We need a machine that lays strips of double-sided tape on flat parts: a floor-standing gantry with a tape head that can turn. It's for small assembly shops that make display frames, nameplates and covers. They do this by hand now, and the strips end up crooked. We'd sell about 40 a year. We have saws, a laser, a brake, mills and lathes, and I'd like each machine to cost us no more than about 14,000 euros to build.

Parts go up to 600 x 550 mm, 60 mm thick and 15 kg, with strips at any angle anywhere on them. Most are sheets of about 300 x 400 mm, some only 1 mm thick. Those have to lie flat and stay put without clamps, and drop into the same place every time. Tape comes on 3 inch cores, 3 to 50 mm wide, in rolls up to 220 mm across and 2 kg, with the backing on the outside. Strips can be as short as 40 mm. They should land within 1 mm, laid at 500 mm/s. Used backing mustn't end up on the floor or on the work; 120 m of 0.1 mm backing between emptyings would do.

The customers' rooms are tight. It has to come in through 1.6 m double doors, take no more than 1.7 x 1.9 m of floor while it runs (open service doors don't count), and stay under 350 kg for the tail lift. They have an ordinary 220 V socket, good for 2 kW, and shop air at 0.5 MPa. The stop button must bring everything to a controlled halt and then take the power off, and the head mustn't drop when that happens.

## Design

**What the tape and the parts ask for**

Reaching 500 mm/s in 0.2 s means 2.5 m/s² and 50 mm of run-up. The table weighs about 30 kg, so with a 15 kg part it needs 45 × 2.5 = 113 N. Carriage, lift and head, at about 30 kg, need 75 N. The lift holds about 20 kg, or 196 N. These masses are estimates.

**Decisions**

1. **The table moves and the bridge stands still.** A moving bridge would save floor, but its two feet are 1,280 mm apart and both would need driving to stay square. A 640 mm table with 1,000 mm of travel sweeps 1,640 mm, which fits in 1.9 m, and one central screw drives it.

2. **The base is welded from 40 x 40 x 2 steel tube.** A 20 mm steel plate of the same 1,400 x 1,550 mm would weigh 340 kg by itself. Tube frames pull in welding, so eight crush tubes and two bridge pads carry 1 mm of stock and are faced in one setting afterwards. The slide's bed and the columns stand on those faces.

3. **Travel follows from the head's offset.** With 50 mm tape the strip's middle meets the work 71 mm beside and 139 mm ahead of the turning axis, 156 mm in all. Across, that asks for 600 + 2 × 156 = 912 mm; X has 1,000. The lift has 100 mm and raises the roller about 97 mm above the table, which leaves 37 mm over a 60 mm part.

4. **Y has a screw, X a belt.**
   - Y: a 750 W servo on a 20 mm lead gives 2π × 2.39 × 0.9 / 0.02 = 676 N, at 1,500 rpm for 500 mm/s.
   - X: a screw with its motor in line would add about 175 mm to one end and leave almost nothing of the 1.6 m doors. The belt's motor stands upright over the end block, and the belt returns through the hollow beam. At 150 mm a turn, 500 mm/s is only 200 rpm. A stepper without a reducer does that, rated at 220 N, and saves the price of a servo and gearbox.

5. **The lift has a brake.** A 200 W servo on a 5 mm lead gives about 720 N. Holding 196 N takes 196 × 0.005 / 2π = 0.16 N m; the brake holds 1.3 N m. The head's plate hangs up to 328 mm ahead of the screw. Even if all 196 N hung there, that would be 64 N m. On two rails with blocks 64 mm apart it is about 500 N a block, small for size 15 rails, whose blocks are rated above 10 kN.

6. **The head turns 180 degrees.** That covers every strip angle. A 100 W servo through 50:1 gives about 12 N m. A head of 10 kg at 0.2 m, brought to 180 degrees/s in 0.2 s, needs about 6 N m. The reel rises 25 mm above the underside of the stage's bracket, so a full turn is blocked. In return the head stays short.

7. **The blade cuts the tape and leaves the backing whole.** Cutting both would leave nothing to pull the web with. The backing runs down a hardened wedge, which is both anvil and peel edge. The blade leaves 0.08 mm of a 0.1 mm backing. Two M4 x 0.5 screws land on the anvil and set this; 0.02 mm is 14 degrees of turn. A 32 mm cylinder gives 402 N at 0.5 MPa. The cut is 29 mm before the peel edge, so strips can be as short as 30 mm.

8. **Only the press roller floats.** If the whole arm gave way, every millimetre of give would change the web's length by about as much, and the 1 mm would be gone. The silicone-covered roller has its own 10 mm slide and a 16 mm cylinder, regulated up to 100 N.

9. **A driven roller pulls the spent backing.** It is 30 mm across and turns at 318 rpm for 500 mm/s. A slipping hub winds the backing up. Between its 40 mm core and 136 mm flange there is room for π/4 × (136² − 40²) / 0.1 = 133 m.

10. **Sheets are held by suction in 24 separate cells.** With one common groove, any uncovered part would spill the vacuum. Here each cell has a 0.4 mm orifice that passes about 1.25 l/min. A 300 x 400 sheet covers 12 cells; the other 12 leak 15 l/min, and the ejector moves 100. At 0.3 bar the covered cells hold 12 × 1,500 × 0.03 = 540 N. Locating strips stand 0.8 mm proud, below a 1 mm sheet.

**How the pieces are made**

Forty machines a year pay for no moulds.

- Frame: S235 tube, sawn, with mitred rails; laser-cut plates; welded, faced, then coated.
- Panels, doors, the base's covers and operator box: steel sheet, laser-cut and, where they need stiffness, folded.
- Bed, saddle, table and fixture plate: 6061 tooling plate, routed. Pockets have round corners for the cutter.
- Most brackets and housings, the lift and the head's arms: 6061, milled from sawn blocks and tumbled.
- Columns and beam: 6063 profile, sawn, drilled and tapped.
- Rollers, reel hub and reel housing: turned from 6061; loaded pins and the reel's shaft from 42CrMo4; take-up hub, caps and edge guides from acetal.
- Wedge and blade: O1 tool steel, hardened and ground.
- Reel flanges: laser-cut acrylic.
- Bought: rails, screws, motors, rotary stage, cylinders, valves, drives, PLC, touch panel and feet.

**Leads and hoses**

- A drag chain on the beam carries the carriage's cables and two air hoses in six columns and two tiers.
- Nine hoses and leads go down the middle of the rotary stage, through the neck's 28 mm bore, where they twist with the head.
- The table's vacuum hose hangs in 16 turns on a rod inside the base and opens as the table goes back.

**Assembly and service**

1. Weld both cabinets and join them by the crossbars; face, coat, and fit four feet.
2. Fit the control plate and the air set.
3. Build the Y slide on its bed and bolt it in; then fit decks, covers and table.
4. Build the beam with rails and belt. Stand the columns, hang the beam, square it to Y, then dowel the feet.
5. Add carriage, lift and drag chain, then the rotary stage and the head, which is built on a bench.
6. Fit cables, operator box and panels. Set nip, clutch and blade depth, and teach the tip offsets.

The Z axis comes off whole on four M6 screws and two dowels. A new blade seats on its back, so it cuts as deep as the last.

**Check against the brief**

- Doors, 1.6 m: met without the guard, at 1.44 m with the motor's cables and the carriage near the middle; the guard must pass too, or come off.
- Width while it runs, 1.7 m: open until the guard is drawn; 1.54 m without it, with the carriage at the far right, the head partly turned and the take-up full, which leaves 0.16 m.
- Depth, 1.9 m: open for the same reason; 1.70 m from isolator knob to the table at its rear end, so the guard has 0.20 m.
- Mass, 350 kg: to be weighed. The pieces' volumes and catalogue masses add up to about 287 kg, and the guard comes on top, with 63 kg at most.
- Parts 600 x 550 x 60 mm, 15 kg, any angle: met; they take 912 mm of X's 1,000 and 550 + 2 × 156 = 862 mm of Y's 1,000, and the lift clears them by 37 mm. For parts too wide for the locating strips, those come off first (six screws).
- Sheets held flat without clamps, and in the same place every time: to be tested.
- Tape 3 to 50 mm, 220 mm rolls: met; the reel takes 250 mm, its hub is 50 mm long, and the blade and the press roller's cover are 52 mm wide. A 2 kg roll loads the reel's 12 mm shaft with 20 N × 51 mm, about 6 MPa.
- Strips from 40 mm: met, 30 mm.
- Within 1 mm: to be tested, after teaching the offsets.
- 500 mm/s: met on long strips, by motor speed and force on X and Y. Every strip starts from rest, and one longer than 48 mm stops for the cut 48 mm before its end, so short ones are laid more slowly. Under 50 + 50 + 48 = 148 mm a strip never reaches 500 mm/s. A question for the buyer: is that fast enough for short strips?
- Backing, 120 m: to be tested; there is room for 133 m if it winds tightly. A long roll of thin tape needs emptying midway.
- 220 V, 2 kW: met; the ratings of the four axis motors and the 24 V supply add up to 1.37 kW, which leaves 0.63 kW for losses.
- Air at 0.5 MPa: the cylinders give 402 N and 100 N at it. Whether 402 N cuts 50 mm tape, and what the ejector moves at 0.3 bar on this supply, isn't shown; both have to be tried before release.
- Stop: the axes brake at once, and power goes after 0.2 s, when the lift's brake closes. Until it grips the head could sag, so the Z drive must be set to close it before the contactors open. To be tested.
- 14,000 euros: not costed. The X stepper, the single head and the absence of moulds serve it. The beam's three-cell section needs an extrusion die, unless a catalogue profile fits, and that belongs in the costing.

Weak spots: in the last 140 mm of X to the right, the take-up could meet the column, so the controller keeps the head under 50 degrees there; at larger angles the tip is off the table there. Guarding is missed: the model has no fence or light curtain, so moving table and blade need a risk assessment before the first one is sold. Before release it must get an interlocked guard round the bridge and the table's whole travel, within the brief's limits for floor, doors, weight and cost. Still to be worked out are how parts are loaded through it, how its switches join the stop circuit, and whether it passes the doors or comes off.

design.py (build123d, millimetres) builds the pieces and their assembly, and ends with product, the parts list, where each made piece names the folder of its shop programs. Its other words: bodies: what moves as one, the first standing still; joins: how the copies of a body hold; joints: a tree, each at 0 in the pose drawn; stops: copies that meet at the end of a range; loops: pins that close a linkage; couples: gears, screws, belts and cables; springs: their two ends; cables: drawn only; order: each copy with the way it comes from, and how far; show: about six seconds of the product at work; carries: the load of its use; yearly: how many are made in a year; spec: the ratings, loads, sizes and flows of such a product; drives: what moves each axis; tools: tool points with their payload; unit: two parts of one bought reducer or screw; tolerances: datums, sizes and fits that matter, by piece. Part 1 of 6:

FILE: design.py
"""Gantry rotary-head tape applicator.

A table (Y) slides under a fixed bridge, whose carriage (X) carries a lift (Z), a rotary stage (R) and the tape head.
x = 0 is the middle of the machine, y = 0 the cabinet fronts, z = 0 the floor.
"""
import itertools
import math
from contextlib import contextmanager

from build123d import *


UP, DOWN = Vector(0, 0, 1), Vector(0, 0, -1)
BACK, FRONT = Vector(0, 1, 0), Vector(0, -1, 0)
RIGHT, LEFT = Vector(1, 0, 0), Vector(-1, 0, 0)
SIDES = (-1, 1)
ORIGIN = [(0, 0, 0)]
CUT = Mode.SUBTRACT


def both(half, middle=0):
    """Two values, one on each side of a middle."""
    return (middle - half, middle + half)


def row(count, pitch, middle=0):
    """Evenly spaced values about a middle."""
    return tuple(middle + (k - (count - 1) / 2) * pitch for k in range(count))


def grid(*axes):
    """Every point that the given values of x, y and z make."""
    return list(itertools.product(*(v if isinstance(v, tuple) else (v,) for v in axes)))


def polar(radius, angle, z=0):
    return (radius * math.cos(math.radians(angle)), radius * math.sin(math.radians(angle)), z)


def bolt_circle(count, diameter, z, start=45, centre=(0, 0)):
    return [tuple(Vector(centre) + Vector(polar(diameter / 2, start + 360 * k / count, z))) for k in range(count)]


def facing(origin, x, z):
    return Location(Plane(origin, x_dir=x, z_dir=z))


# ---------------------------------------------------------------- sizes: standard parts
PITCH = {3: 0.5, 4: 0.7, 5: 0.8, 6: 1, 8: 1.25, 10: 1.5, 16: 2}
CLEARANCE = {3: 3.4, 4: 4.5, 5: 5.5, 6: 6.6, 8: 9}
COUNTERBORE = {3: 6.5, 4: 8, 5: 9.5, 6: 11, 8: 14}
CAP_HEAD = {3: 5.5, 4: 7, 5: 8.5, 6: 10, 8: 13}
WIDE_WASHERS = {3: (9, 3.2, 0.8), 4: (12, 4.3, 1)}
BEARINGS = {"686": (6, 13, 5), "688": (8, 16, 5), "6001": (12, 28, 8), "6002": (15, 32, 9)}
# profile rails: width, height, hole pitch, screw, depth of counterbore
RAILS = {20: (20, 17.5, 60, 5, 8.5), 15: (15, 15, 60, 4, 5.3), 12: (12, 8, 25, 3, 4.5)}
# their blocks: width, length, top above the rail's foot, holes across, holes along, thread, thread depth
BLOCKS = {20: (44, 77.5, 30, 32, 36, 5, 6), 15: (34, 61.4, 28, 26, 26, 4, 5), 12: (27, 45.4, 13, 20, 20, 3, 4)}
# motors: frame, length, flange, pilot, pilot height, hole pitch, screw, shaft, shaft length
MOTORS = {"Y": (80, 120, 8, 70, 3, 63.64, 6, 19, 35), "X": (86, 130, 10, 73, 2, 69.6, 5, 14, 32),
          "Z": (60, 116, 7, 50, 3, 49.5, 5, 14, 30), "R": (40, 120, 5, 30, 2.5, 32.52, 4, 8, 25),
          "feed": (57, 56, 5, 38.1, 1.6, 47.14, 4, 8, 30)}
# couplings: outside, length, first bore, second bore, screw, its distance from the axis
COUPLINGS = {"Y": (40, 55, 12, 19, 4, 14.5), "X": (34, 40, 14, 14, 4, 12), "Z": (30, 35, 8, 14, 3, 10.5)}
RUNNING, LEAD_IN = 0.05, 0.5  # play of a pilot or a running fit, and the chamfer of its bore
EDGE_BREAK = 0.3  # of the cut edges that a hand meets; it is left off the solids
SEAT_GRIP, JOURNAL_GRIP = 0.012, 0.01  # interference of a ball bearing in its seat (N7) and on its shaft (m5)
RIVET_NUT_D, RIVET_NUT_L = 7, 12  # M5; the bulge that setting makes is left off
CLINCH_HOLE, STUD_FLANGE = 5.4, 0.8  # for an M4 clinch nut; the flange of a weld stud
DOWEL_D, DOWEL_L, STOUT_DOWEL_D, STOUT_DOWEL_L = 5, 16, 8, 28
DOWEL_GRIP = 0.02  # a dowel is pressed into a hole that is reamed so much under size, and slides in one so much over
KEY_W, KEY_L, KEYWAY_D = 5, 20, 3  # DIN 6885 A, for a 15 shaft

# ---------------------------------------------------------------- sizes: base
WIDTH, DEPTH, FRAME_FOOT, DECK_TOP = 1400, 1550, 65, 615
TUBE, TUBE_WALL, TUBE_CORNER = 40, 2, 3
BAY = 440
CABINET = (WIDTH - BAY) / 2
CABINET_X = (BAY + CABINET) / 2
DECK_T, PANEL_T, DOOR_T, LINING_T, GUSSET_T, TAB_T, PAD_T = 2.5, 1.5, 1.2, 0.8, 3, 5, 10
FRAME_TOP = DECK_TOP - DECK_T
OPENING_W, OPENING_H = CABINET - 2 * TUBE, FRAME_TOP - FRAME_FOOT - 2 * TUBE
OPENING_Z = (FRAME_FOOT + FRAME_TOP) / 2
RAIL_X, END_Y = (CABINET - TUBE) / 2, (DEPTH - TUBE) / 2  # tube centres, from a cabinet's middle
MID_POST_Y = 250
PLATE_HOLES_Z = (-185, 85, 185)
CHANNEL_FLOOR = 508
FACING_STOCK = 1  # milled off the crush tubes and the bridge pads in one setting, when the frame is welded
CRUSH_TUBE_D, CRUSH_TUBE_WALL, CRUSH_TUBE_L = 22, 5.5, 42  # they carry the bed; wide in the bore, for the scatter of a weldment
CROSSBARS_Y = (*both(END_Y, DEPTH / 2), *both(MID_POST_Y, DEPTH / 2))
DECK_SCREWS_Y = (*both(DEPTH / 2 - 30), *both(MID_POST_Y))
DECK_SCREWS = grid(both(RAIL_X), DECK_SCREWS_Y, 0)
FOOT_INSET, FOOT_H, FOOT_PLATE, FOOT_PLATE_T = 49, 88, 66, 16
FOOT_X, FOOT_Y = CABINET / 2 - FOOT_INSET, DEPTH / 2 - FOOT_INSET
GUSSET, TAB, TAB_HOLE, PANEL_GAP = 35, 45, 14, 1.5
PANEL_SCREWS = grid(both(OPENING_W / 2 - TAB_HOLE), both(OPENING_H / 2 - TAB_HOLE), 0)
VENT_Z, VENT_ROWS, VENT_ROW_PITCH, VENT_HOLE = 265 - OPENING_Z, 5, 17, 3.5
ISOLATOR_Z, ISOLATOR_HOLES = 482 - OPENING_Z, 48
FAN, FAN_T, FAN_HOLES = 120, 25, 105
DOOR_GAP, DOOR_RIM, DOOR_OPENS = 3, 15, 94
DOOR_W, DOOR_H = (DEPTH - 3 * TUBE) / 2 - 2 * DOOR_GAP, OPENING_H - 2 * DOOR_GAP
HINGE_X, HINGE_DEPTH, HINGE_SPREAD = 7, 6, 320
LATCH_X, LATCH_W, LATCH_H, LATCH_CORNER, LATCH_PLAY = DOOR_W - 42, 24, 100, 3, 0.5
PLUG_WELDS = grid(both(END_Y - 2 * TUBE, DEPTH / 2), FRAME_TOP - TUBE / 2, 0) + grid(CROSSBARS_Y[2:], OPENING_Z, 0)  # of the tunnel wall, on top rail and posts
GLAND_AT, GLAND_THREAD = (85, 135), 20  # y and z in the tunnel wall
PLUG_AT = (-300, 400)
HOSE_ROD_X, HOSE_ROD_Z, HOSE_ROD_D, HOSE_ROD_L = 185, 47, 12, 1468  # the table's spiral hose slides on this rod
ROD_BRACKET_W, ROD_BRACKET_T, HOSE_CLIP_Z, HOSE_CLIP_EYE = 40, 4, 24, (13, 5.5)  # the eye is beside and above the clip's screw
VACUUM_HOSE, SPIRAL_R, SPIRAL_PITCH, SPIRAL_TURNS = 8, 25, 12, 16  # 2.5 m of polyurethane hose; its pitch opens to 74 at the end of Y
SPIRAL_Z = CHANNEL_FLOOR + HOSE_ROD_Z + (HOSE_ROD_D + VACUUM_HOSE) / 2 - SPIRAL_R  # its turns hang on the rod
GROMMETS_AT, GROMMET_HOLE, DECK_GROMMET_HOLE = ((130, 445), (1440, 543)), 40, 50

# ---------------------------------------------------------------- sizes: Y axis, its drive
Y_STROKE, Y_LEAD = 1000, 20
COVER_T, COVER_W, COVER_RIM = 2, 360, 22
COVER_RIB, COVER_RIB_L, COVER_RIB_X = (40, 20, 1.5), 1520, 110  # tubes under the cover: width, height, wall
BED_W, BED_L, BED_T, BED_BOLT_X = 300, DEPTH - 2 * COVER_T, 12, 75
BED_TOP = CHANNEL_FLOOR - TUBE + CRUSH_TUBE_L + BED_T
Y_RAIL_X, Y_RAIL_L, Y_RAIL_MID = 120, 1340, 685
DATUM_PINS = grid(-Y_RAIL_X - (RAILS[20][0] + DOWEL_D) / 2, row(4, 400, Y_RAIL_MID))  # the left rail lies against them; the saddle sets the right one
Y_SCREW_Z, SUPPORT_HOLE_X = 28, 27  # BK15 and BF15
FLOATING_Y, FIXED_Y, Y_COUPLING_Y, Y_MOTOR_Y = 60, 1250, 1300, 1368
FLOATING_HOLES, FIXED_HOLES, SUPPORT_SHOULDER, SUPPORT_SUNK = (10,), (6, 21), 38, 6.5
Y_BRACKET_T, Y_BRACKET_SCREWS_X = 12, (*both(54), *both(68))
Y_BUFFER_X, Y_BUFFER_Z, Y_BUFFER_L = 58, 59, 22
# limit, home, limit; the flag trips a limit 2 past the stroke's end, and 17 or more before the buffers touch
Y_SWITCHES, Y_SWITCH_X, CUBE_SWITCH_HOLES = (153, 175, 1217), -64, 10.5
Y_FLAG_L, Y_FLAG_H, Y_FLAG_T, Y_FLAG_SCREWS_Y, Y_FLAG_SLOT = 60, 34, 2, both(10), 6
SADDLE_Y, SADDLE_W, SADDLE_L, SADDLE_T, SADDLE_Z = 185, 416, 260, 12, 53
TOW_CLIP = (HOSE_ROD_X - HOSE_CLIP_EYE[0], 100)  # under the saddle
Y_BLOCKS = grid(both(Y_RAIL_X), both(100))
Y_SPACER_H = SADDLE_Z - BLOCKS[20][2]
Y_HOUSING_W, Y_HOUSING_L, Y_HOUSING_HOLES = 66, 46, (52, 26)
# ball nuts: screw, body, body length, flange, across the flats, flange thickness, bolt circle, screw size
Y_NUT, Z_NUT = (20, 36, 46, 58, 44, 10, 47, 6), (12, 24, 21, 40, 30, 10, 32, 4)
CHANNEL_BLOCK_W, CHANNEL_BLOCK_T, CHANNEL_BLOCK_H = 220, 10, DECK_TOP - COVER_T - BED_TOP
CHANNEL_BLOCK_Y = (BED_L - CHANNEL_BLOCK_T) / 2
CHANNEL_FOOT_X = row(8, 24)  # the front block carries the Y buffers, and these screws take their blow
COVER_SCREW_X = 90
COVER_SCREWS = grid(both(COVER_SCREW_X), both(CHANNEL_BLOCK_Y), 0)
FACE_SCREWS_HIGH, FACE_SCREWS_LOW = (72, DECK_TOP - 9), (98, BED_TOP - BED_T / 2)  # x and z
TABLE_W, TABLE_L, TABLE_Y, TABLE_T, FIXTURE_T, TABLE_TOP = 680, 640, 340, 12, 10, 655
TABLE_Z = TABLE_TOP - FIXTURE_T - TABLE_T
RISER_X, RISER_T, RISER_L, RISER_Y = 200, 16, 440, 260
RISER_H = TABLE_Z - BED_TOP - SADDLE_Z - SADDLE_T
RISER_LOW_Y, RISER_HIGH_Y = row(3, 120, SADDLE_Y), row(4, 120, RISER_Y + 15)
VACUUM_PORT_Y, VACUUM_THREAD, PASSAGE_D = 160, 10, 4
TABLE_WINDOWS = grid(((-120, -47), (-7, 180), (220, 318)), ((-288, -85), (-65, 140), (180, 288)))
FIELD_X, FIELD_W, FIELD_Y, FIELD_L = -140, 360, 32, 560
CROSS_GROOVES_Y, LONG_GROOVES_X, GROOVE_W, GROOVE_D = row(8, 64, FIELD_Y), row(6, 44, RISER_X), 14, 1.5
FIXTURE_SCREWS = grid((-300, 60, 300), both(306))
CLAMP_THREAD, CLAMP_HOLES = 4, grid(TABLE_W / 2 - 9, row(6, 88)) + grid(RISER_X, row(3, 52, -12))  # for a job's own stops and clamps
STRIP_W, STRIP_T, STRIP_END, STRIP_SINK, STRIP_CORNER, STRIP_PROUD = 12, 2, 40, 6.72, 4.5, 0.8  # lower than the thinnest work
END_STRIP_L = FIELD_W - STRIP_W - 4
END_STRIP_Y = FIELD_Y - (FIELD_L - STRIP_W) / 2
CELL_PITCH, CELL_LAND, ORIFICE, RESTRICTOR_L = 112, 2, 0.4, 4  # lands part each cross groove into cells, each with its own orifice
CELLS_X = row(3, CELL_PITCH, FIELD_X)

# ---------------------------------------------------------------- sizes: bridge and X axis
COLUMN, COLUMN_X, COLUMN_Y, COLUMN_SLOT = 80, 640, 1110, 20
COLUMN_FOOT, COLUMN_CAP_T, COLUMN_CAP_SCREWS = (104, 134, 20), 6, [(v, v) for v in both(COLUMN_SLOT)]
COLUMN_BOLTS, COLUMN_DOWELS, COLUMN_DOWEL_SEAT = grid((-30, 8), both(53)), grid(-11, both(53)), 12
BRIDGE_PAD_W, BRIDGE_PAD_L, BRIDGE_PAD_T, BRIDGE_PAD_TOP = 66, 126, 15, DECK_TOP + 1  # it rises through the deck, under the foot
BEAM_H, BEAM_D, BEAM_L, BEAM_Z = 120, 100, 1176, 995
BEAM_Y = COLUMN_Y + COLUMN / 2
COLUMN_Z = BRIDGE_PAD_TOP + COLUMN_FOOT[2]
COLUMN_H = BEAM_Z + BEAM_H / 2 - COLUMN_Z
DECK_GROMMET = (620, 1310)
X_STROKE, X_POSE = 1000, -318
BEAM_FLOOR, BEAM_WALL = 45, 4
BEAM_PORTS = grid((73, 92), both(52))
X_RAIL_Z, X_RAIL_L, X_BLOCK_X = 36, 1170, 34
PULLEY_X, PULLEY_Y, PULLEY_TEETH, BELT_PITCH = 646, 48, 30, 5
PULLEY_D, PULLEY_BORE, BELT_W, BELT_T = 46.6, 15, 20, 2
END_BLOCK_L, PULLEY_SLOT = 100, 38
AXLE_D, AXLE_L, AXLE_POCKET, DRAW_SCREW_Z, LOCK_SCREW_Z = 12, 60, (24, 68), 16, 26  # the return pulley's axle can go 4.5 each way
X_BUFFERS, X_BUFFER_D, X_BUFFER_L, X_BUFFER_SUNK = grid(11.5, both(47)), 15, 20, 10
END_BLOCK_BOLTS = ((COLUMN_X - COLUMN_SLOT, 36), (COLUMN_X - COLUMN_SLOT, -36), (COLUMN_X + COLUMN_SLOT, -36))
LOW_BEARING_Z, HIGH_BEARING_Z, X_COUPLING_Z, X_SPACER_H = -27, 21, 35, 28
BEAM_COVER_L, BEAM_COVER_H, BEAM_COVER_SCREW = 1198, 83, (593, 26)
X_SADDLE_W, X_SADDLE_T, RIB_Z, RIB_W, RIB_OUT = 132, 12, 49, 12, 12
X_SADDLE_BACK = BEAM_FLOOR - BLOCKS[15][2]
BELT_FACE = PULLEY_Y - PULLEY_D / 2 - BELT_T
BELT_CLAMP, BELT_CLAMP_X, BELT_CLAMP_SCREWS, CLAMP_POCKET = (36, 36, 11), 22, grid(both(12.5), both(14)), 3
CLAMP_TEETH, TOOTH_W, TOOTH_H = 7, 3.5, 2.1
RIB_SCREW_X = 30  # between the Z rails and the Z screw's blocks, so that the Z axis comes off whole
RIB_SCREWS, RIB_DOWELS = grid(both(RIB_SCREW_X), both(RIB_Z)), grid(0, both(RIB_Z))
# limit, home, limit; a belt clamp trips a limit 1 past the stroke's end, and 11 before the buffers touch
X_SWITCHES_X, FLAT_SWITCH_HOLES = (-526, -450, 526), 11
SWITCH_LEAD, LEAD_HOLE, LEAD_Z, CELL_WALL = 34, 12, -14, 5  # from a switch to the holes for its lead
TRAY_FROM, TRAY_TO, TRAY_W, TRAY_T, TRAY_RIM = -400, 688, 75, 1.5, 15
TRAY_SCREWS = grid(row(4, 300, 90), 64)
LINK_PITCH, LINK_H, LINK_W, LINK_TURN, LINK_BACK = 36, 24, 58, 36, 12
LINKS_AT_REST, LOW_LINKS, BEND_HINGES, HIGH_LINKS = 12, 15, 5, 15
CAMBER = (-5, 2, 2, 2, 2, 2, -5)  # the upper run arches before its end
CHAIN_Y, CHAIN_END_X, CHAIN_END_HOLE, CHAIN_END_W = 30, 14, (16, 8), 46
POWER_D, FEEDER_D, ENCODER_D, SIGNAL_D, PAIR_D, WIRE_D, CORD_D, LANE = 7, 6, 6, 5, 4, 3, 8, 7.8  # cables, and their pitch in the chain
LAMP_X, LAMP_HOLES = -378, grid(both(16), 38)
STAND_X, STAND_W, STAND_TOP, STAND_T, STAND_HOLES_Z, REGULATOR_Y, REGULATOR_H = -635, 34, 240, 6, (0, 20), 40, 40

# ---------------------------------------------------------------- sizes: Z axis, from the carriage plate's face at the beam's middle height
Z_STROKE, Z_POSE, Z_LEAD = 100, 3, 5
SLIDE_W, SLIDE_T, CARRIAGE_FOOT, CARRIAGE_TOP = 128, 12, -142, 98
Z_RAIL_X, Z_RAIL_L, Z_BLOCKS_Z = 44, 236, (-101, -37)
Z_RAIL_MID = (CARRIAGE_FOOT + CARRIAGE_TOP) / 2
Z_SCREW_Y, LIFT_BACK, LIFT_FOOT, LIFT_TOP = -22, -54, -132, 72
Z_HOUSING_Z, Z_HOUSING_H, Z_HOUSING_SCREWS = -120, 30, grid(both(16), (-113, -97))
Z_SUPPORT_Z, Z_SUPPORT_H, Z_SUPPORT_SCREWS = 36, 24, grid(both(20.5), (17, 31))
FK10_PILOT, FK10_CIRCLE, Z_COUPLING_Z = 34, 42, 58
Z_PLATE_T, Z_PLATE_SCREWS_X, Z_PAD_Y = 10, (*both(40), *both(55)), -41
CHAIN_BRACKET_T, CHAIN_BRACKET_D, CHAIN_BRACKET_SCREWS = 4, 110, grid(both(24), (72, 88))
KEY_HOLES = grid(both(RIB_SCREW_X), 10)  # in the lift plate: with the lift part way up, a key reaches the upper rib screws
VALVES_AT, VALVE_HOLES, VALVE_X, SUPPLY_SPACER_H = (-24, 104), 56, 10, 10
SENSOR_HUB_AT, SENSOR_HUB_HOLES, SENSOR_SOCKETS = (38, 104), 34, grid(both(6), row(3, 11))

# ---------------------------------------------------------------- sizes: R axis, from the axis under the stage bracket
R_SWING, TABLE_RATIO, PLANET_RATIO = 90, 5, 10
STAGE_REACH, BRACKET_T = 190, 15
STAGE, STAGE_H, STAGE_HOLES, STAGE_BORE, PINION_Y = 124, 24, 104, 34, 62
GEARHEAD_D, PLANETS_Z, GEARHEAD_Z, R_MOTOR_Z = 52, 30, 63, 90
OUTPUT_D, OUTPUT_Z, OUTPUT_CIRCLE = 90, -30, 74
STAGE_GUSSET_X, STAGE_GUSSET_L, STAGE_GUSSET_H, STAGE_GUSSET_T = 55, 126, 85, 10
GUSSET_SCREWS_Y, GUSSET_SCREWS_Z = (76, 118, 160), (-26, -62)
NECK_FLANGE, NECK_H, NECK_D, NECK_BORE, NECK_CIRCLE = 16, 30, 54, 28, 43
NECK_DOWELS = polar(OUTPUT_CIRCLE / 2, 45), polar(NECK_CIRCLE / 2, 0, -NECK_H)  # they clock it to the stage and to the hanger
STOP_RADIUS, STOP_SLEEVE_D, STOP_SLEEVE_L, R_OVERRUN = 64, 20, 16, 1.5
EAR_RADIUS, EAR_ANGLE, CAM_T = 74, 35, 4
STOP_BLOCK_X, STOP_BLOCK_Y, STOP_FOOT_Z, STOP_BLOCK_SCREWS, R_SWITCH = (-16, 38), (92, 108), (-34, -25), grid((-8, 30), 100), (26, 80)
HANGER_W, HANGER_T, HANGER_SCREWS_X, HANGER_DOWELS_X, HEAD_AHEAD = 70, 20, row(3, 18), both(29), 94

# ---------------------------------------------------------------- sizes: head, from the peel edge; x right, y up, z out of the plate
AXIS_X, HEAD_TOP, PLATE_T, ARM_T = 57, 342, 10, 8
REEL, REEL_D, HUB_D, HUB_Z, HUB_L, FLANGE_T = (0, 302), 250, 75.5, 20, 50, 3  # every tape has its rear edge at HUB_Z, and is up to HUB_L wide
REEL_NECK, REEL_PILOT, REEL_CIRCLE, REEL_SHAFT, REEL_SHAFT_END = 30, 50, 63, 12, 110
CORE_D, PLUNGER_Z, PLUNGER_L, PLUNGER_BALL = 76.2, HUB_Z + 4.5, 14, 3.5  # two ball plungers grip the 3 inch core
HOUSING_PILOT, HOUSING_CIRCLE, HOUSING_L, BEARING_LIP = 34, 45, 30, 24
BAR_L, BAR_W, BAR_HOLES_Y, BAR_SCREWS, CLAMP_D, CLAMP_L, CLAMP_LEVER_Z = 236, 30, (36, 66, 96), bolt_circle(2, 21, 0, 90), 30, 38, 31
HUB_SLOT_W, HUB_SLOT_Z = BAR_W + 1, HUB_Z - 1  # the bar slides down this slot until it meets the roll
DRAG_SPRING, CLUTCH_SPRING, NIP_SPRING = (16, 2, 16), (25, 1.4, 19), (7.6, 1.3, 24)  # outside, wire, fitted length
FELT_T, REEL_TAIL, REEL_THREAD, HUB_GRIP_Z, DRIVE_GRIP_Z = 2, -76, 22, 5.5, 10
HUB_FLAT, TAIL_FLAT, TAIL_FLAT_Y, DRAG_D, DRAG_DISC_T = both(3.5, HUB_GRIP_Z), (REEL_TAIL - 1, -PLATE_T - HOUSING_L), 4, 30, 2.5
TAKE_UP, TAKE_UP_D, TAKE_UP_CIRCLE, SLEEVE_D, SLEEVE_L = (249, 270), 136, 33, 20, 92
TAKE_UP_CORE, TAKE_UP_HUB_Z, TAKE_UP_HUB_L = 40, HUB_Z - FLANGE_T, 55  # the core is a little stout, to take the flange's screws
TAKE_UP_PILOT, CLUTCH_D, CLUTCH_DISC_T, CLUTCH_NUT_T, SPRING_POCKET, SLEEVE_THREAD = 24, 26, 2, 6, 19, 22
CLUTCH_Z = TAKE_UP_HUB_Z + TAKE_UP_HUB_L - SPRING_POCKET
SLEEVE_FLAT, SLEEVE_FLAT_Y = (CLUTCH_Z, SLEEVE_L + 2), 9
CLIP_WIRE, CLIP_LEG, CLIP_GROOVE_W, CLIP_GROOVE_D, CLIP_PINCH = 2.5, 59, 3, 1, 0.3
CLIP_R = (TAKE_UP_CORE + CLIP_WIRE) / 2 - CLIP_GROOVE_D - CLIP_PINCH
SIDE_ARM_SCREWS = grid(row(3, 14, 148), both(22, TAKE_UP[1]))
SPARE_HOLES = grid((44, 75), 262) + grid((89, 105), (256, 284)) + grid(104, (319, 330)) + [(75, 303)]  # M4, for the fittings of other kinds of head
LINER_SWITCH, LINER_SWITCH_HOLES, LINER_EYE_Z = (138, 236), 24, HUB_Z + 1.5
ROUND_BELT, ROUND_BELT_Z, DRIVE_PULLEY, TAKE_UP_PULLEY = 3, 5, 30, 36  # pitch diameters
TAPE_W, TAPE_T, LINER_T, ROLL_D = 12, 1, 0.1, 90
TAPE_Z, LANE_Z = HUB_Z + TAPE_W / 2, HUB_Z + HUB_L / 2

# ---------------------------------------------------------------- sizes: slanted arm, from the peel edge; x up the arm, y across it
SLANT = 65
DRIVE, DRIVE_D, DRIVE_CORE = (176, -4), 30, 24
ROLLER_D, ROLLER_L, ROLLER_Z, END_PLAY = 26, 64, 13, 0.3
RUBBER_Z, DRIVE_SLEEVE_L, NIP_BAND = HUB_Z - 1, 57, 31
NIP = (DRIVE[0], DRIVE[1] + (DRIVE_D + ROLLER_D) / 2 + LINER_T)
IDLER, GUIDE = (238, -14), (80, ROLLER_D / 2 + TAPE_T)
COLLAR_D, COLLAR_T, CAP_H = 38, 6, 9
LEVER_L, LEVER_W, LEVER_T, LEVER_Z, SPRING_ARM, SPRING_SEAT, SPRING_SEAT_D = 44, 16, 10, 1.6, 32, 3, 8
NIP_PIVOT, NIP_STOP, NIP_RANGE = (NIP[0] - LEVER_L, NIP[1]), (150, NIP[1] + 12), [-0.1, 4.7]
SPRING_FOOT = NIP[1] + LEVER_W / 2 - SPRING_SEAT
SPRING_BLOCK, SPRING_BLOCK_T, SPRING_BLOCK_H, SPRING_BLOCK_HOLES = (NIP_PIVOT[0] + SPRING_ARM, 68), 12, 13, 16
ARM_SCREWS, ARM_DOWELS = grid((122, 136), (-42, 5)), grid(129, (-33, -4))
NOSE_RAIL, NOSE_RAIL_L = (77, -22), 70
NOSE_FACE = -BLOCKS[12][2]
NOSE_Z = NOSE_FACE - PLATE_T
PRESS, PRESS_D, PRESS_CORE, PRESS_L, PRESS_RANGE = (-2, 15), 22, 16, 54, (-4, 6)
PRESS_Z = LANE_Z - PRESS_L / 2
CYLINDER_Y, CYLINDER_Z, CYLINDER_BRACKET_X, LUG_X, LUG_T, LUG_HOLES = -42, 28, 100, 48, 10, 13
CYLINDER_NOSE, FLOAT_L, FLOAT_SOCKET, ROD_NUT_T = 16, 24, 6, 2.7
ROD_END = CYLINDER_BRACKET_X - LUG_X - FLOAT_L + FLOAT_SOCKET
WEDGE_L, WEDGE_T, WEDGE_W, WEDGE_SCREWS = 56, 12, 70, grid((34, 48), -6)
CUTTER_X, KISS = 37, 0.08  # what the blade leaves of the liner
HOLDER_Y, HOLDER_H, HOLDER_W, HOLDER_L, DEPTH_SCREW_Z, DEPTH_SCREW_L = 9, 9, 16, 68, 30, 20
BLADE_T, BLADE_H, BLADE_W, BLADE_HOLES, BEVEL = 0.6, 13.5, 52, 36, 22
CUT_STROKE = HOLDER_Y + HOLDER_H - BLADE_H - KISS  # the depth screws land on the anvil before the cylinder's 5 are used up
CUTTER, CUTTER_L, CUTTER_HOLES, HOLDER_HOLES, CUTTER_FOOT_HOLES, CUTTER_LEADS_X = 45, 42, 34, 18, 24, 72
CUTTER_BORE, CUTTER_ROD_D, CUTTER_BODY_L, CUTTER_PLATE, CUTTER_PLATE_T = 32, 16, 30, 42, 8
CUTTER_BRACKET_W, CUTTER_BRACKET_T, SPANNER_SLOT = 47, 12, (22, 9)
CUTTER_BRACKET_Y = HOLDER_Y + HOLDER_H + CUTTER_L

# ---------------------------------------------------------------- sizes: operator box and controls
POST_AT, POST_D, POST_WALL, POST_WAY = (553, 170), 35, 2, 26
POST_RAIL_FROM, POST_RAIL_TO, POST_RAIL_W, POST_RAIL_T, POST_RAIL_SCREWS = -195, 130, 40, 10, grid((-180, 97), both(10))
POST_PAD_W = 60
POST_FLANGE, POST_BOSS_H, POST_FLANGE_SCREWS, POST_GRIP_Z = (72, 48, 8), 38, grid(both(29), both(13)), 24
BOX, BOX_D, BOX_Z, BOX_T, LID_T, LID_RIM, LID_SCREWS_Y = 224, 80, 976, 2, 2, 22, both(60)
LID_SCREW_DEPTH, BOX_FLOOR_T = 14, 3
SCREEN_Y, SCREEN_W, SCREEN_H, SCREEN_CUT_OUT, PICTURE, CLIP_X = 26, 200, 146, (192, 138), (154, 86), 55
START_X, STOP_X, BUTTON_Y, BUTTON_HOLE, BUTTON_PLATE_H, BUTTON_PLATE_T = -66, 60, -83, 22.3, 56, 2
CONTROL_PLATE, AIR_PLATE, MOUNTING_T = (760, 420), (560, 140), 2
DIN_Y, DIN_L, DIN_SCREWS_X = 110, 700, row(3, 330)
# on the DIN rail: place, width, height, depth
DIN_UNITS = {"Breaker": (290, 36, 82, 72), "Mains filter": (235, 45, 90, 70), "Contactor": (175, 45, 78, 86), "Contactor 2": (125, 45, 78, 86),
             "Power supply": (70, 40, 125, 114), "Safety relay": (18, 45, 100, 114), "PLC": (-90, 150, 90, 83),
             "Terminal strip": (-245, 120, 50, 48)}
DRIVES_Y = -105
# screwed to the plate: place, width, height, depth
DRIVE_UNITS = {"Y drive": (200, 50, 160, 170), "Z drive": (125, 40, 160, 150), "R drive": (55, 40, 160, 150),
               "X drive": (-25, 54, 150, 98), "Feed drive": (-100, 34, 118, 76)}
AIR_UNITS = {"Filter regulator": (-150, 40, 100, 60), "Dump valve": (-40, 26, 70, 40), "Vacuum ejector": (120, 36, 100, 60)}
EARTH_STUDS = grid(350, (20, -10, -40, -70))  # for the earth bar, the switch panel, the frame and the carriage
EARTH_BAR, EARTH_BAR_H, EARTH_WAYS, EARTH_BAR_SCREWS_Y = (290, -33), 10, row(8, 10), both(46)
PANEL_EARTH, PAD_EARTH, CARRIAGE_EARTH = (-70, ISOLATOR_Z), (-30, 0), (-48, -16)
AIR_Y = sum(PLATE_HOLES_Z[1:]) / 2
BOARD_AT, BOARD, BOARD_HOLES, STANDOFF_H = (-230, -90), (100, 64, 1.6), grid(both(45), both(27)), 10
# the board's terminals: place along its upper (1) or lower (-1) edge
BOARD_TERMINALS, TERMINAL_INSET, TERMINAL_PITCH = {"supply": (-26, 1), "inputs": (10, 1), "brake": (25, -1), "valves": (0, -1), "vacuum": (-25, -1)}, 5.5, 5.08

# ---------------------------------------------------------------- where the groups stand
CABINETS = {side: Pos(side * CABINET_X, DEPTH / 2) * Rot(0, 0, 90 - 90 * side) for side in SIDES}  # their +x is outward
BED = Pos(0, 0, BED_TOP)
BEAM = Pos(0, BEAM_Y, BEAM_Z)
CARRIAGE = BEAM * Pos(X_POSE, -RIB_OUT - SLIDE_T)
LIFT = CARRIAGE * Pos(0, LIFT_BACK - SLIDE_T - STAGE_REACH, LIFT_TOP)
HEAD = LIFT * Pos(-AXIS_X, -HEAD_AHEAD, OUTPUT_Z - NECK_H - HEAD_TOP) * Rot(90, 0, 0)
ARM = HEAD * Rot(0, 0, SLANT)
SWITCH_PANEL = facing((-CABINET_X, 0, OPENING_Z), LEFT, BACK)
OPERATOR = facing((POST_AT[0], POST_AT[1] - BOX_D / 2, BOX_Z + BOX / 2), RIGHT, FRONT)
CONTROLS, AIR_SET = (facing((side * (BAY / 2 + TUBE + MOUNTING_T), DEPTH / 2, OPENING_Z), BACK * side, RIGHT * side) for side in SIDES)


def on_arm(x, y):
    """A point of the slanted arm in the head plate's coordinates."""
    return tuple(Vector(x, y).rotate(Axis.Z, SLANT))[:2]


def chain_turns(rolled=0):
    """The angle at each link's pin, with the bend rolled on by so many links."""
    count = LOW_LINKS + BEND_HINGES + HIGH_LINKS - len(CAMBER)
    start = LOW_LINKS + rolled
    return [LINK_TURN * max(0, min(1, k + 1 - start, start + BEND_HINGES - k)) for k in range(count)] + list(CAMBER)


def chain_places():
    """Each link from the tray to the carriage."""
    places, at = [], Location()
    for turn in chain_turns():
        places.append(at * Rot(0, -turn, 0))
        at = places[-1] * Pos(LINK_PITCH, 0)
    return [Pos(X_POSE + CHAIN_END_X - at.position.X, CHAIN_Y, (BEAM_H + LINK_H) / 2 + TRAY_T) * place for place in places]


LINKS = chain_places()
CHAIN_ANCHOR = grid(LINKS[0].position.X - CHAIN_END_HOLE[0], both(CHAIN_END_HOLE[1], CHAIN_Y))
CHAIN_TOW = grid(CHAIN_END_X - CHAIN_END_HOLE[0], both(CHAIN_END_HOLE[1], CHAIN_Y + RIB_OUT + SLIDE_T))
SHELF_Z = LINKS[-1].position.Z - LINK_H / 2


# ---------------------------------------------------------------- features, used inside BuildPart
def spots(points, way):
    """Places at the points, with z along the way."""
    return [Location(Plane(tuple(point), z_dir=way)) for point in points]


def level(points, z):
    return [(p[0], p[1], z) for p in points]


def upright(points, y):
    """Points given as x and z, on the face at y."""
    return [(x, y, z) for x, z in points]


def slab(xs, ys, zs, mode=Mode.ADD):
    """A box between limits."""
    with Locations((sum(xs) / 2, sum(ys) / 2, sum(zs) / 2)):
        Box(*(abs(b - a) for a, b in (xs, ys, zs)), mode=mode)


def boss(points, way, diameter, height):
    with Locations(*spots(points, way)):
        Cylinder(diameter / 2, height, align=(Align.CENTER, Align.CENTER, Align.MIN))


def drill(points, way, diameter, depth):
    """Holes into the face that looks along the way."""
    with Locations(*spots(points, way)):
        Cylinder(diameter / 2, depth, align=(Align.CENTER, Align.CENTER, Align.MAX), mode=CUT)


def bore(point, way, diameter, depth):
    """A fit, with its lead-in."""
    drill([point], way, diameter, depth)
    with Locations(*spots([point], way)):
        Cone(diameter / 2 - LEAD_IN, diameter / 2 + LEAD_IN, 2 * LEAD_IN, align=(Align.CENTER, Align.CENTER, Align.MAX), mode=CUT)


def seat_for(number):
    return BEARINGS[number][1] - SEAT_GRIP


def end_seats(number, start, end):
    """A roller's inside, with a bearing on a shoulder in each end."""
    _, outside, width = BEARINGS[number]
    drill([(0, 0, end)], UP, outside - 2, end - start)
    bore((0, 0, start), DOWN, seat_for(number), width)
    bore((0, 0, end), UP, seat_for(number), width)


def tap(points, way, size, depth, through=False):
    """Tapped holes; a blind one is drilled three pitches deeper."""
    drill(points, way, size, depth)
    if not through:
        drill(points, way, size - PITCH[size], depth + 3 * PITCH[size])


def dowel_seats(points, way):
    """Blind holes that grip half a dowel."""
    drill(points, way, DOWEL_D - DOWEL_GRIP, DOWEL_L / 2)


def dowel_holes(points, way, depth):
    drill(points, way, DOWEL_D + DOWEL_GRIP, depth)


def counterbore(points, way, size, depth, head_depth):
    drill(points, way, CLEARANCE[size], depth)
    drill(points, way, COUNTERBORE[size], head_depth)


def turned(start, *steps, lead=0, mode=Mode.ADD):
    """A stepped round about z from start; each step is a diameter and the z where it ends. lead chamfers both ends."""
    outline, z = [], start
    for diameter, end in steps:
        outline += [(diameter / 2, z), (diameter / 2, end)]
        z = end
    if lead:
        first, last = outline[0][0], outline[-1][0]
        outline = [(first - lead, start), (first, start + lead), *outline[1:-1], (last, z - lead), (last - lead, z)]
    with BuildSketch(Plane.XZ) as section:
        Polygon((0, start), *outline, (0, z), align=None)
    revolve(section.sketch, Axis.Z, mode=mode)


def flange(root, out, width, height, t, rise=UP, ears=0):
    """A square bend of inside radius t and its leg, on the sheet edge whose outer middle is root."""
    plane = Plane(root, x_dir=out, z_dir=out.cross(rise))
    with BuildSketch(plane) as bend:
        with Locations((0, 2 * t)):
            Circle(2 * t)
            Circle(t, mode=CUT)
        Rectangle(2 * t, 2 * t, align=Align.MIN, mode=Mode.INTERSECT)
    extrude(bend.sketch, width / 2, both=True)
    with BuildSketch(plane) as leg:
        with Locations((t, 2 * t)):
            Rectangle(t, height - 2 * t, align=Align.MIN)
    extrude(leg.sketch, width / 2 + ears, both=True)


def hexagon(flats, z, height, mode=Mode.ADD):
    with BuildSketch(Plane.XY.offset(z)) as section:
        RegularPolygon(flats / 2, 6, major_radius=False)
    extrude(section.sketch, height, mode=mode)


def sheet(width, length, t, corner=2, at=(0, 0, 0), mode=Mode.ADD):
    """A rectangle with round corners, t thick above at."""
    with BuildSketch(Plane(at)) as outline:
        RectangleRounded(width, length, corner)
    extrude(outline.sketch, t, mode=mode)


def square_tube(length, mitred=False, sizes=(TUBE, TUBE, TUBE_WALL)):
    """Frame tube along y; a mitred one is longest on its +x side."""
    width, height, wall = sizes
    with BuildSketch(Plane.XZ) as section:
        RectangleRounded(width, height, TUBE_CORNER)
        RectangleRounded(width - 2 * wall, height - 2 * wall, TUBE_CORNER - wall, mode=CUT)
    extrude(section.sketch, length / 2, both=True)
    for end in SIDES if mitred else ():
        split(bisect_by=Plane((width / 2, end * length / 2, 0), z_dir=(1, -end, 0)))


def rail_holes(size, length, middle=0):
    pitch = RAILS[size][2]
    return row(int((length - size) // pitch) + 1, pitch, middle)


def block_holes(size, centres):
    """The tapped holes of guide blocks that run along the second coordinate."""
    return [hole for u, v in centres for hole in grid(both(BLOCKS[size][3] / 2, u), both(BLOCKS[size][4] / 2, v))]


def motor_holes(axis, centre=(0, 0)):
    return grid(*(both(MOTORS[axis][5] / 2, middle) for middle in centre))


# ================================================================ made pieces: base
def make_top_rail():
    with BuildPart() as part:
        square_tube(DEPTH, mitred=True)
        drill(grid(0, DECK_SCREWS_Y, TUBE / 2), UP, RIVET_NUT_D, TUBE_WALL)
    return part.part


def make_bottom_rail():
    with BuildPart() as part:
        square_tube(DEPTH, mitred=True)
    return part.part


def make_end_rail():
    with BuildPart() as part:
        square_tube(CABINET, mitred=True)
    return part.part


def make_frame_post():
    with BuildPart() as part:
        square_tube(OPENING_H)
    return part.part


def make_plate_post():
    with BuildPart() as part:
        square_tube(OPENING_H)
        drill(grid(TUBE / 2, PLATE_HOLES_Z, 0), RIGHT, RIVET_NUT_D, TUBE_WALL)
    return part.part


def make_bearer():
    with BuildPart() as part:
        square_tube(OPENING_W)
    return part.part


def make_low_tie():
    with BuildPart() as part:
        square_tube(BAY)
    return part.part


def make_crossbar():
    with BuildPart() as part:
        square_tube(BAY)
        drill(grid(0, both(BED_BOLT_X), TUBE / 2), UP, CRUSH_TUBE_D + 0.2, TUBE)
        drill([(0, -HOSE_ROD_X, TUBE / 2)], UP, RIVET_NUT_D, TUBE_WALL)
    return part.part


def make_crush_tube(stock=0):
    return bush(CRUSH_TUBE_D, CRUSH_TUBE_D - 2 * CRUSH_TUBE_WALL, CRUSH_TUBE_L + stock)


def bridge_pad_middle():
    """From the column's axis; the pad's outer edge meets the top rail."""
    return WIDTH / 2 - TUBE - COLUMN_X - BRIDGE_PAD_W / 2


def make_bridge_pad(stock=0):
    t = BRIDGE_PAD_T + stock
    with BuildPart() as part:
        sheet(BRIDGE_PAD_W, BRIDGE_PAD_L, t, 5, (bridge_pad_middle(), 0, 0))
        tap(level(COLUMN_BOLTS, t), UP, 8, t, through=True)
        tap([(*PAD_EARTH, t)], UP, 5, t, through=True)
        drill(level(COLUMN_DOWELS, t), UP, STOUT_DOWEL_D - DOWEL_GRIP, t)  # reamed through the foot, once X is set square to Y
    return part.part


def make_post_pad():
    """About the operator post's axis; it spans the top rails under the deck."""
    with BuildPart() as part:
        sheet(OPENING_W, POST_PAD_W, PAD_T, 5, (CABINET_X - POST_AT[0], 0, 0))
        drill(ORIGIN, DOWN, POST_WAY, PAD_T)
        tap(level(POST_RAIL_SCREWS, PAD_T), UP, 5, PAD_T, through=True)
    return part.part


def make_foot_plate():
    """About the foot's stem; it lies under a corner of the frame, 4 inside its faces."""
    middle = FOOT_INSET - 4 - FOOT_PLATE / 2
    with BuildPart() as part:
        sheet(FOOT_PLATE, FOOT_PLATE, FOOT_PLATE_T, 5, (middle, middle, 0))
        tap(ORIGIN, DOWN, 16, FOOT_PLATE_T, through=True)
    return part.part


def make_bay_gusset():
    """It stiffens the tunnel's corners, and two in each doorway are the door's stops."""
    with BuildPart() as part:
        with BuildSketch():
            Polygon((4, 0), (GUSSET, 0), (GUSSET, 3), (3, GUSSET), (0, GUSSET), (0, 4), align=None)
        extrude(amount=GUSSET_T)
    return part.part


def make_panel_tab():
    with BuildPart() as part:
        with BuildSketch():
            Polygon((4, 0), (TAB, 0), (TAB, 3), (3, TAB), (0, TAB), (0, 4), align=None)
        extrude(amount=TAB_T)
        tap([(TAB_HOLE, TAB_HOLE, 0)], DOWN, 5, TAB_T, through=True)
    return part.part


def make_cabinet_floor():
    lap = 8
    with BuildPart() as part:
        with BuildSketch():
            Rectangle(OPENING_W + 2 * lap, DEPTH - 2 * TUBE + 2 * lap)
            with Locations(*grid(both(RAIL_X), both(END_Y)), *grid(-RAIL_X, both(MID_POST_Y)), (RAIL_X, 0)):
                RectangleRounded(TUBE + 8, TUBE + 8, 3, mode=CUT)
        extrude(amount=LINING_T)
    return part.part


def make_tunnel_wall():
    """x runs back along the tunnel and y up from the floor."""
    with BuildPart() as part:
        sheet(DEPTH - 2 * TUBE - 1, FRAME_TOP - FRAME_FOOT - 12, LINING_T, at=(DEPTH / 2, OPENING_Z, 0))
        for y in CROSSBARS_Y[2:]:
            sheet(TUBE + 8, TUBE + 8, LINING_T, 3, (y, CHANNEL_FLOOR - TUBE / 2, 0), CUT)
        drill([(*GLAND_AT, 0)], DOWN, GLAND_THREAD + 0.4, LINING_T)
        drill(level(GROMMETS_AT, 0), DOWN, GROMMET_HOLE, LINING_T)
        drill(PLUG_WELDS, DOWN, 6.6, LINING_T)
    return part.part


def make_plain_panel():
    with BuildPart() as part:
        sheet(OPENING_W - 2 * PANEL_GAP, OPENING_H - 2 * PANEL_GAP, PANEL_T, 4)
        drill(PANEL_SCREWS, DOWN, 6.6, PANEL_T)
    return part.part


def make_vent_panel():
    with BuildPart() as part:
        add(make_plain_panel())
        with BuildSketch():
            for k in range(-VENT_ROWS, VENT_ROWS + 1):
                with Locations((0, VENT_Z + k * VENT_ROW_PITCH)), GridLocations(VENT_ROW_PITCH / 2, 0, 1 + 4 * (VENT_ROWS - abs(k)), 1):
                    Circle(VENT_HOLE / 2)
        extrude(amount=PANEL_T, mode=CUT)
    return part.part


def make_switch_panel():
    with BuildPart() as part:
        add(make_vent_panel())
        drill([(0, ISOLATOR_Z, 0)], DOWN, 12, PANEL_T)
        drill(grid(both(ISOLATOR_HOLES / 2), both(ISOLATOR_HOLES / 2, ISOLATOR_Z), 0), DOWN, CLEARANCE[4], PANEL_T)
        drill(grid(both(FAN_HOLES / 2), both(FAN_HOLES / 2, VENT_Z), 0), DOWN, 4, PANEL_T)  # flush clinch studs
    return part.part


def make_door():
    """x runs from the hinged edge, z into the cabinet."""
    flat_w, flat_h = DOOR_W - 2 * DOOR_T, DOOR_H - 4 * DOOR_T
    with BuildPart() as part:
        slab((0, flat_w), both(flat_h / 2), (0, DOOR_T))
        flange((flat_w, 0, 0), RIGHT, flat_h - 4, DOOR_RIM, DOOR_T)
        for side in SIDES:
            flange((flat_w / 2 + 3, side * flat_h / 2, 0), BACK * side, flat_w - 10, DOOR_RIM, DOOR_T)
        sheet(LATCH_W, LATCH_H, DOOR_T, LATCH_CORNER, (LATCH_X, 0, 0), CUT)
    return part.part


def deck(side):
    """About the cabinet's middle."""
    with BuildPart() as part:
        sheet(CABINET - 4, DEPTH - 4, DECK_T, 3)
        drill(DECK_SCREWS, DOWN, 6.6, DECK_T)
        sheet(BRIDGE_PAD_W + 5, BRIDGE_PAD_L + 5, DECK_T, 5, (side * (COLUMN_X + bridge_pad_middle() - CABINET_X), COLUMN_Y - DEPTH / 2, 0), CUT)
        drill([(side * (DECK_GROMMET[0] - CABINET_X), DECK_GROMMET[1] - DEPTH / 2, 0)], DOWN, DECK_GROMMET_HOLE, DECK_T)
    return part.part


def make_left_deck():
    return deck(-1)


def make_right_deck():
    with BuildPart() as part:
        add(deck(1))
        with Locations((POST_AT[0] - CABINET_X, POST_AT[1] - DEPTH / 2)):
            drill(ORIGIN, DOWN, POST_WAY + 4, DECK_T)
            drill(level(POST_RAIL_SCREWS, 0), DOWN, 6.6, DECK_T)
    return part.part


def make_centre_cover():
    flat = COVER_W - 4 * COVER_T
    with BuildPart() as part:
        slab(both(flat / 2), both(BED_L / 2), (-COVER_T, 0))
        for side in SIDES:
            flange((side * flat / 2, 0, 0), RIGHT * side, BED_L, COVER_RIM, COVER_T, DOWN)
        drill(COVER_SCREWS, UP, CLEARANCE[5], COVER_T)
    return part.part


def make_cover_rib():
    with BuildPart() as part:
        square_tube(COVER_RIB_L, sizes=COVER_RIB)
    return part.part


def make_hose_rod():
    with BuildPart() as part:
        turned(-HOSE_ROD_L / 2, (HOSE_ROD_D, HOSE_ROD_L / 2))
        for end in SIDES:
            tap([(0, 0, end * HOSE_ROD_L / 2)], UP * end, 5, 12)
    return part.part


def make_rod_bracket():
    """About its screw on the crossbar; the hose rod bears on its face."""
    t, face = ROD_BRACKET_T, END_Y - HOSE_ROD_L / 2
    with BuildPart() as part:
        slab(both(ROD_BRACKET_W / 2), (-12, face - 2 * t), (0, t))
        flange((0, face - 2 * t, 0), BACK, ROD_BRACKET_W, HOSE_ROD_Z + 9, t)
        drill(ORIGIN, DOWN, 6.6, t)
        drill([(0, face, HOSE_ROD_Z)], BACK, CLEARANCE[5], t)
        tap([(SPIRAL_R - HOSE_CLIP_EYE[0], face, HOSE_CLIP_Z)], BACK, 5, t, through=True)
    return part.part


def face_screws():
    """In the channel cover, whose y runs up from the channel's floor."""
    return [(side * x, z - CHANNEL_FLOOR, 0) for x, z in (FACE_SCREWS_HIGH, FACE_SCREWS_LOW) for side in SIDES]


def make_channel_cover():
    flat, height = BAY - 3 - 4 * COVER_T, DECK_TOP - CHANNEL_FLOOR
    with BuildPart() as part:
        slab(both(flat / 2), (0.5, height), (0, COVER_T))
        for side in SIDES:
            flange((side * flat / 2, (height + 0.5) / 2, 0), RIGHT * side, height - 0.5, 15, COVER_T)
        drill(face_screws(), DOWN, CLEARANCE[4], COVER_T)
    return part.part

# ================================================================ made pieces: Y axis
def channel_block_screws(z):
    return grid(CHANNEL_FOOT_X, both(CHANNEL_BLOCK_Y, DEPTH / 2), z)


def support_screws(z):
    return grid(both(SUPPORT_HOLE_X), (*(FLOATING_Y + y for y in FLOATING_HOLES), *(FIXED_Y + y for y in FIXED_HOLES)), z)


def y_switch_screws(z):
    return [hole for y in Y_SWITCHES for hole in grid(Y_SWITCH_X, both(CUBE_SWITCH_HOLES / 2, y), z)]


def make_bed():
    """z = 0 is the face that carries the rails."""
    with BuildPart() as part:
        sheet(BED_W, BED_L, BED_T, 3, (0, DEPTH / 2, -BED_T))
        sheet(92, 180, BED_T, 7, (0, Y_MOTOR_Y + 70, -BED_T), CUT)  # the motor dips into this window
        drill(grid(both(BED_BOLT_X), CROSSBARS_Y, 0), UP, CLEARANCE[8], BED_T)
        tap(grid(both(Y_RAIL_X), rail_holes(20, Y_RAIL_L, Y_RAIL_MID), 0), UP, 5, BED_T, through=True)
        drill(level(DATUM_PINS, 0), UP, DOWEL_D - DOWEL_GRIP, BED_T)
        tap(support_screws(0), UP, 6, BED_T, through=True)
        tap(y_switch_screws(0), UP, 3, BED_T, through=True)
        counterbore(grid(Y_BRACKET_SCREWS_X, Y_MOTOR_Y - Y_BRACKET_T / 2, -BED_T), DOWN, 6, BED_T, 6.5)
        counterbore(channel_block_screws(-BED_T), DOWN, 4, BED_T, 4.5)
        for y, way in zip(both(BED_L / 2, DEPTH / 2), (FRONT, BACK)):
            tap(grid(both(FACE_SCREWS_LOW[0]), y, -BED_T / 2), way, 4, 10)
    return part.part


def make_channel_block():
    with BuildPart() as part:
        slab(both(CHANNEL_BLOCK_W / 2), both(CHANNEL_BLOCK_T / 2), (0, CHANNEL_BLOCK_H))
        face = -CHANNEL_BLOCK_T / 2
        tap(grid(both(FACE_SCREWS_HIGH[0]), face, FACE_SCREWS_HIGH[1] - BED_TOP), FRONT, 4, CHANNEL_BLOCK_T, through=True)
        tap(grid(both(Y_BUFFER_X), face, Y_BUFFER_Z), FRONT, 6, CHANNEL_BLOCK_T, through=True)
        tap(grid(CHANNEL_FOOT_X, 0, 0), DOWN, 4, 10)
        tap(grid(both(COVER_SCREW_X), 0, CHANNEL_BLOCK_H), UP, 5, 10)
    return part.part


def make_y_motor_bracket():
    """About the screw's axis; the motor bears on y = 0."""
    with BuildPart() as part:
        with BuildSketch(Plane.XZ) as outline:
            Polygon((-41, -39), (41, -39), (41, -Y_SCREW_Z), (76, -Y_SCREW_Z), (76, 44), (-76, 44), (-76, -Y_SCREW_Z), (-41, -Y_SCREW_Z), align=None)
            fillet(outline.vertices(), 4.5)
        extrude(amount=Y_BRACKET_T)
        bore((0, 0, 0), BACK, MOTORS["Y"][3], Y_BRACKET_T)
        tap(upright(motor_holes("Y") + grid(both(Y_BUFFER_X), Y_BUFFER_Z - Y_SCREW_Z), 0), BACK, 6, Y_BRACKET_T, through=True)
        tap(grid(Y_BRACKET_SCREWS_X, -Y_BRACKET_T / 2, -Y_SCREW_Z), DOWN, 6, 12)
    return part.part


def y_housing_screws(z):
    return grid(both(Y_HOUSING_HOLES[0] / 2), both(Y_HOUSING_HOLES[1] / 2), z)


def make_y_nut_housing():
    top = SADDLE_Z - Y_SCREW_Z
    with BuildPart() as part:
        slab(both(Y_HOUSING_W / 2), both(Y_HOUSING_L / 2), (-24, top))
        chamfer(part.edges().filter_by(Axis.Y).group_by(Axis.Z)[0], 6)
        bore((0, -Y_HOUSING_L / 2, 0), FRONT, Y_NUT[1], Y_HOUSING_L)
        tap([(x, -Y_HOUSING_L / 2, z) for x, z, _ in bolt_circle(4, Y_NUT[6], 0)], FRONT, 6, 12)
        tap(y_housing_screws(top), UP, 6, 12)
        tap(grid(-Y_HOUSING_W / 2, Y_FLAG_SCREWS_Y, 0), LEFT, 4, 9)
    return part.part


def make_y_flag():
    """The steel that the Y switches see; about its screws, with y up."""
    with BuildPart() as part:
        with BuildSketch():
            with Locations((0, 8 - Y_FLAG_H / 2)):
                RectangleRounded(Y_FLAG_L, Y_FLAG_H, 2)
            with Locations(*grid(Y_FLAG_SCREWS_Y, 0)):
                SlotCenterToCenter(Y_FLAG_SLOT, CLEARANCE[4], mode=CUT)
        extrude(amount=Y_FLAG_T)
    return part.part


def make_y_spacer():
    with BuildPart() as part:
        sheet(BLOCKS[20][0], 50, Y_SPACER_H)
        drill(level(block_holes(20, [(0, 0)]), 0), DOWN, CLEARANCE[5], Y_SPACER_H)
    return part.part


def make_y_saddle():
    with BuildPart() as part:
        sheet(SADDLE_W, SADDLE_L, SADDLE_T, 4)
        for y in both(72):
            sheet(160, 70, SADDLE_T, 10, (0, y, 0), CUT)  # lightening windows
        counterbore(level(block_holes(20, Y_BLOCKS), SADDLE_T), UP, 5, SADDLE_T, 5)
        counterbore(y_housing_screws(SADDLE_T), UP, 6, SADDLE_T, 6)
        tap([(*TOW_CLIP, 0)], DOWN, 5, SADDLE_T, through=True)
        drill([(x, y - SADDLE_Y, 0) for x, y in grid(both(RISER_X), RISER_LOW_Y)], DOWN, CLEARANCE[6], SADDLE_T)
    return part.part


def make_riser():
    with BuildPart() as part:
        slab(both(RISER_T / 2), both(RISER_L / 2), (0, RISER_H))
        tap([(0, y - RISER_Y, 0) for y in RISER_LOW_Y], DOWN, 6, 15)
        tap([(0, y - RISER_Y, RISER_H) for y in RISER_HIGH_Y], UP, 6, 15)
    return part.part


def table_screws(z):
    return [(x, y - TABLE_Y, z) for x, y in grid(both(RISER_X), RISER_HIGH_Y)]


def make_table_plate():
    """The fixture plate closes its passages; the film of flange sealant between the two is left off"""
    with BuildPart() as part:
        sheet(TABLE_W, TABLE_L, TABLE_T, 3)
        for (left, right), (front, rear) in TABLE_WINDOWS:
            sheet(right - left, rear - front, TABLE_T, 10, ((left + right) / 2, (front + rear) / 2, 0), CUT)  # lightening windows
        with BuildSketch(Plane.XY.offset(TABLE_T)) as passages:  # vacuum passages
            with Locations(*grid(CELLS_X, FIELD_Y)):
                Rectangle(GROOVE_W, CROSS_GROOVES_Y[-1] - CROSS_GROOVES_Y[0] + GROOVE_W)
            with Locations(((CELLS_X[0] + RISER_X) / 2, VACUUM_PORT_Y)):
                Rectangle(RISER_X - CELLS_X[0] + GROOVE_W, GROOVE_W)
            fillet(passages.vertices(), 6.5)
        extrude(amount=-PASSAGE_D, mode=CUT)
        tap([(RISER_X, VACUUM_PORT_Y, 0)], DOWN, VACUUM_THREAD, TABLE_T, through=True)  # M10 x 1
        counterbore(table_screws(TABLE_T), UP, 6, TABLE_T, 7)
        tap(level(FIXTURE_SCREWS, 0), DOWN, 6, TABLE_T, through=True)
    return part.part


def strip_pins():
    return grid(both(FIELD_W / 2, FIELD_X), both(FIELD_L / 2 - STRIP_END, FIELD_Y)) + grid(both(END_STRIP_L / 2 - STRIP_END, FIELD_X), END_STRIP_Y)


def make_fixture_plate():
    with BuildPart() as part:
        sheet(TABLE_W, TABLE_L, FIXTURE_T, 3)
        with BuildSketch(Plane.XY.offset(FIXTURE_T)):
            with Locations(*grid(CELLS_X, CROSS_GROOVES_Y)):
                SlotOverall(CELL_PITCH - CELL_LAND, GROOVE_W)
            with Locations(*grid(LONG_GROOVES_X, 0)):
                SlotOverall(TABLE_L - 50, GROOVE_W, rotation=90)
        extrude(amount=-GROOVE_D, mode=CUT)
        with BuildSketch(Plane.XY.offset(FIXTURE_T)):  # beds for the locating strips
            with Locations(*grid(both(FIELD_W / 2, FIELD_X), FIELD_Y)):
                RectangleRounded(STRIP_W + 0.4, FIELD_L + 0.4, STRIP_CORNER)
            with Locations((FIELD_X, END_STRIP_Y)):
                RectangleRounded(END_STRIP_L + 0.4, STRIP_W + 0.4, STRIP_CORNER)
        extrude(amount=STRIP_PROUD - STRIP_T, mode=CUT)
        tap(grid(CELLS_X, CROSS_GROOVES_Y, FIXTURE_T), UP, 3, FIXTURE_T, through=True)  # each cell is sucked empty through a restrictor
        counterbore(level(FIXTURE_SCREWS, FIXTURE_T), UP, 6, FIXTURE_T, 6.5)
        tap(level(strip_pins(), FIXTURE_T), UP, 3, FIXTURE_T, through=True)
        tap(level(CLAMP_HOLES, FIXTURE_T), UP, CLAMP_THREAD, FIXTURE_T, through=True)
    return part.part


def locating_strip(length):
    with BuildPart() as part:
        sheet(length, STRIP_W, STRIP_T, STRIP_CORNER)
        with Locations(*grid(both(length / 2 - STRIP_END), 0, STRIP_T)):
            CounterSinkHole(CLEARANCE[3] / 2, STRIP_SINK / 2, counter_sink_angle=90)  # ISO 10642 M3
    return part.part


def make_side_strip():
    return locating_strip(FIELD_L)


def make_end_strip():
    return locating_strip(END_STRIP_L)
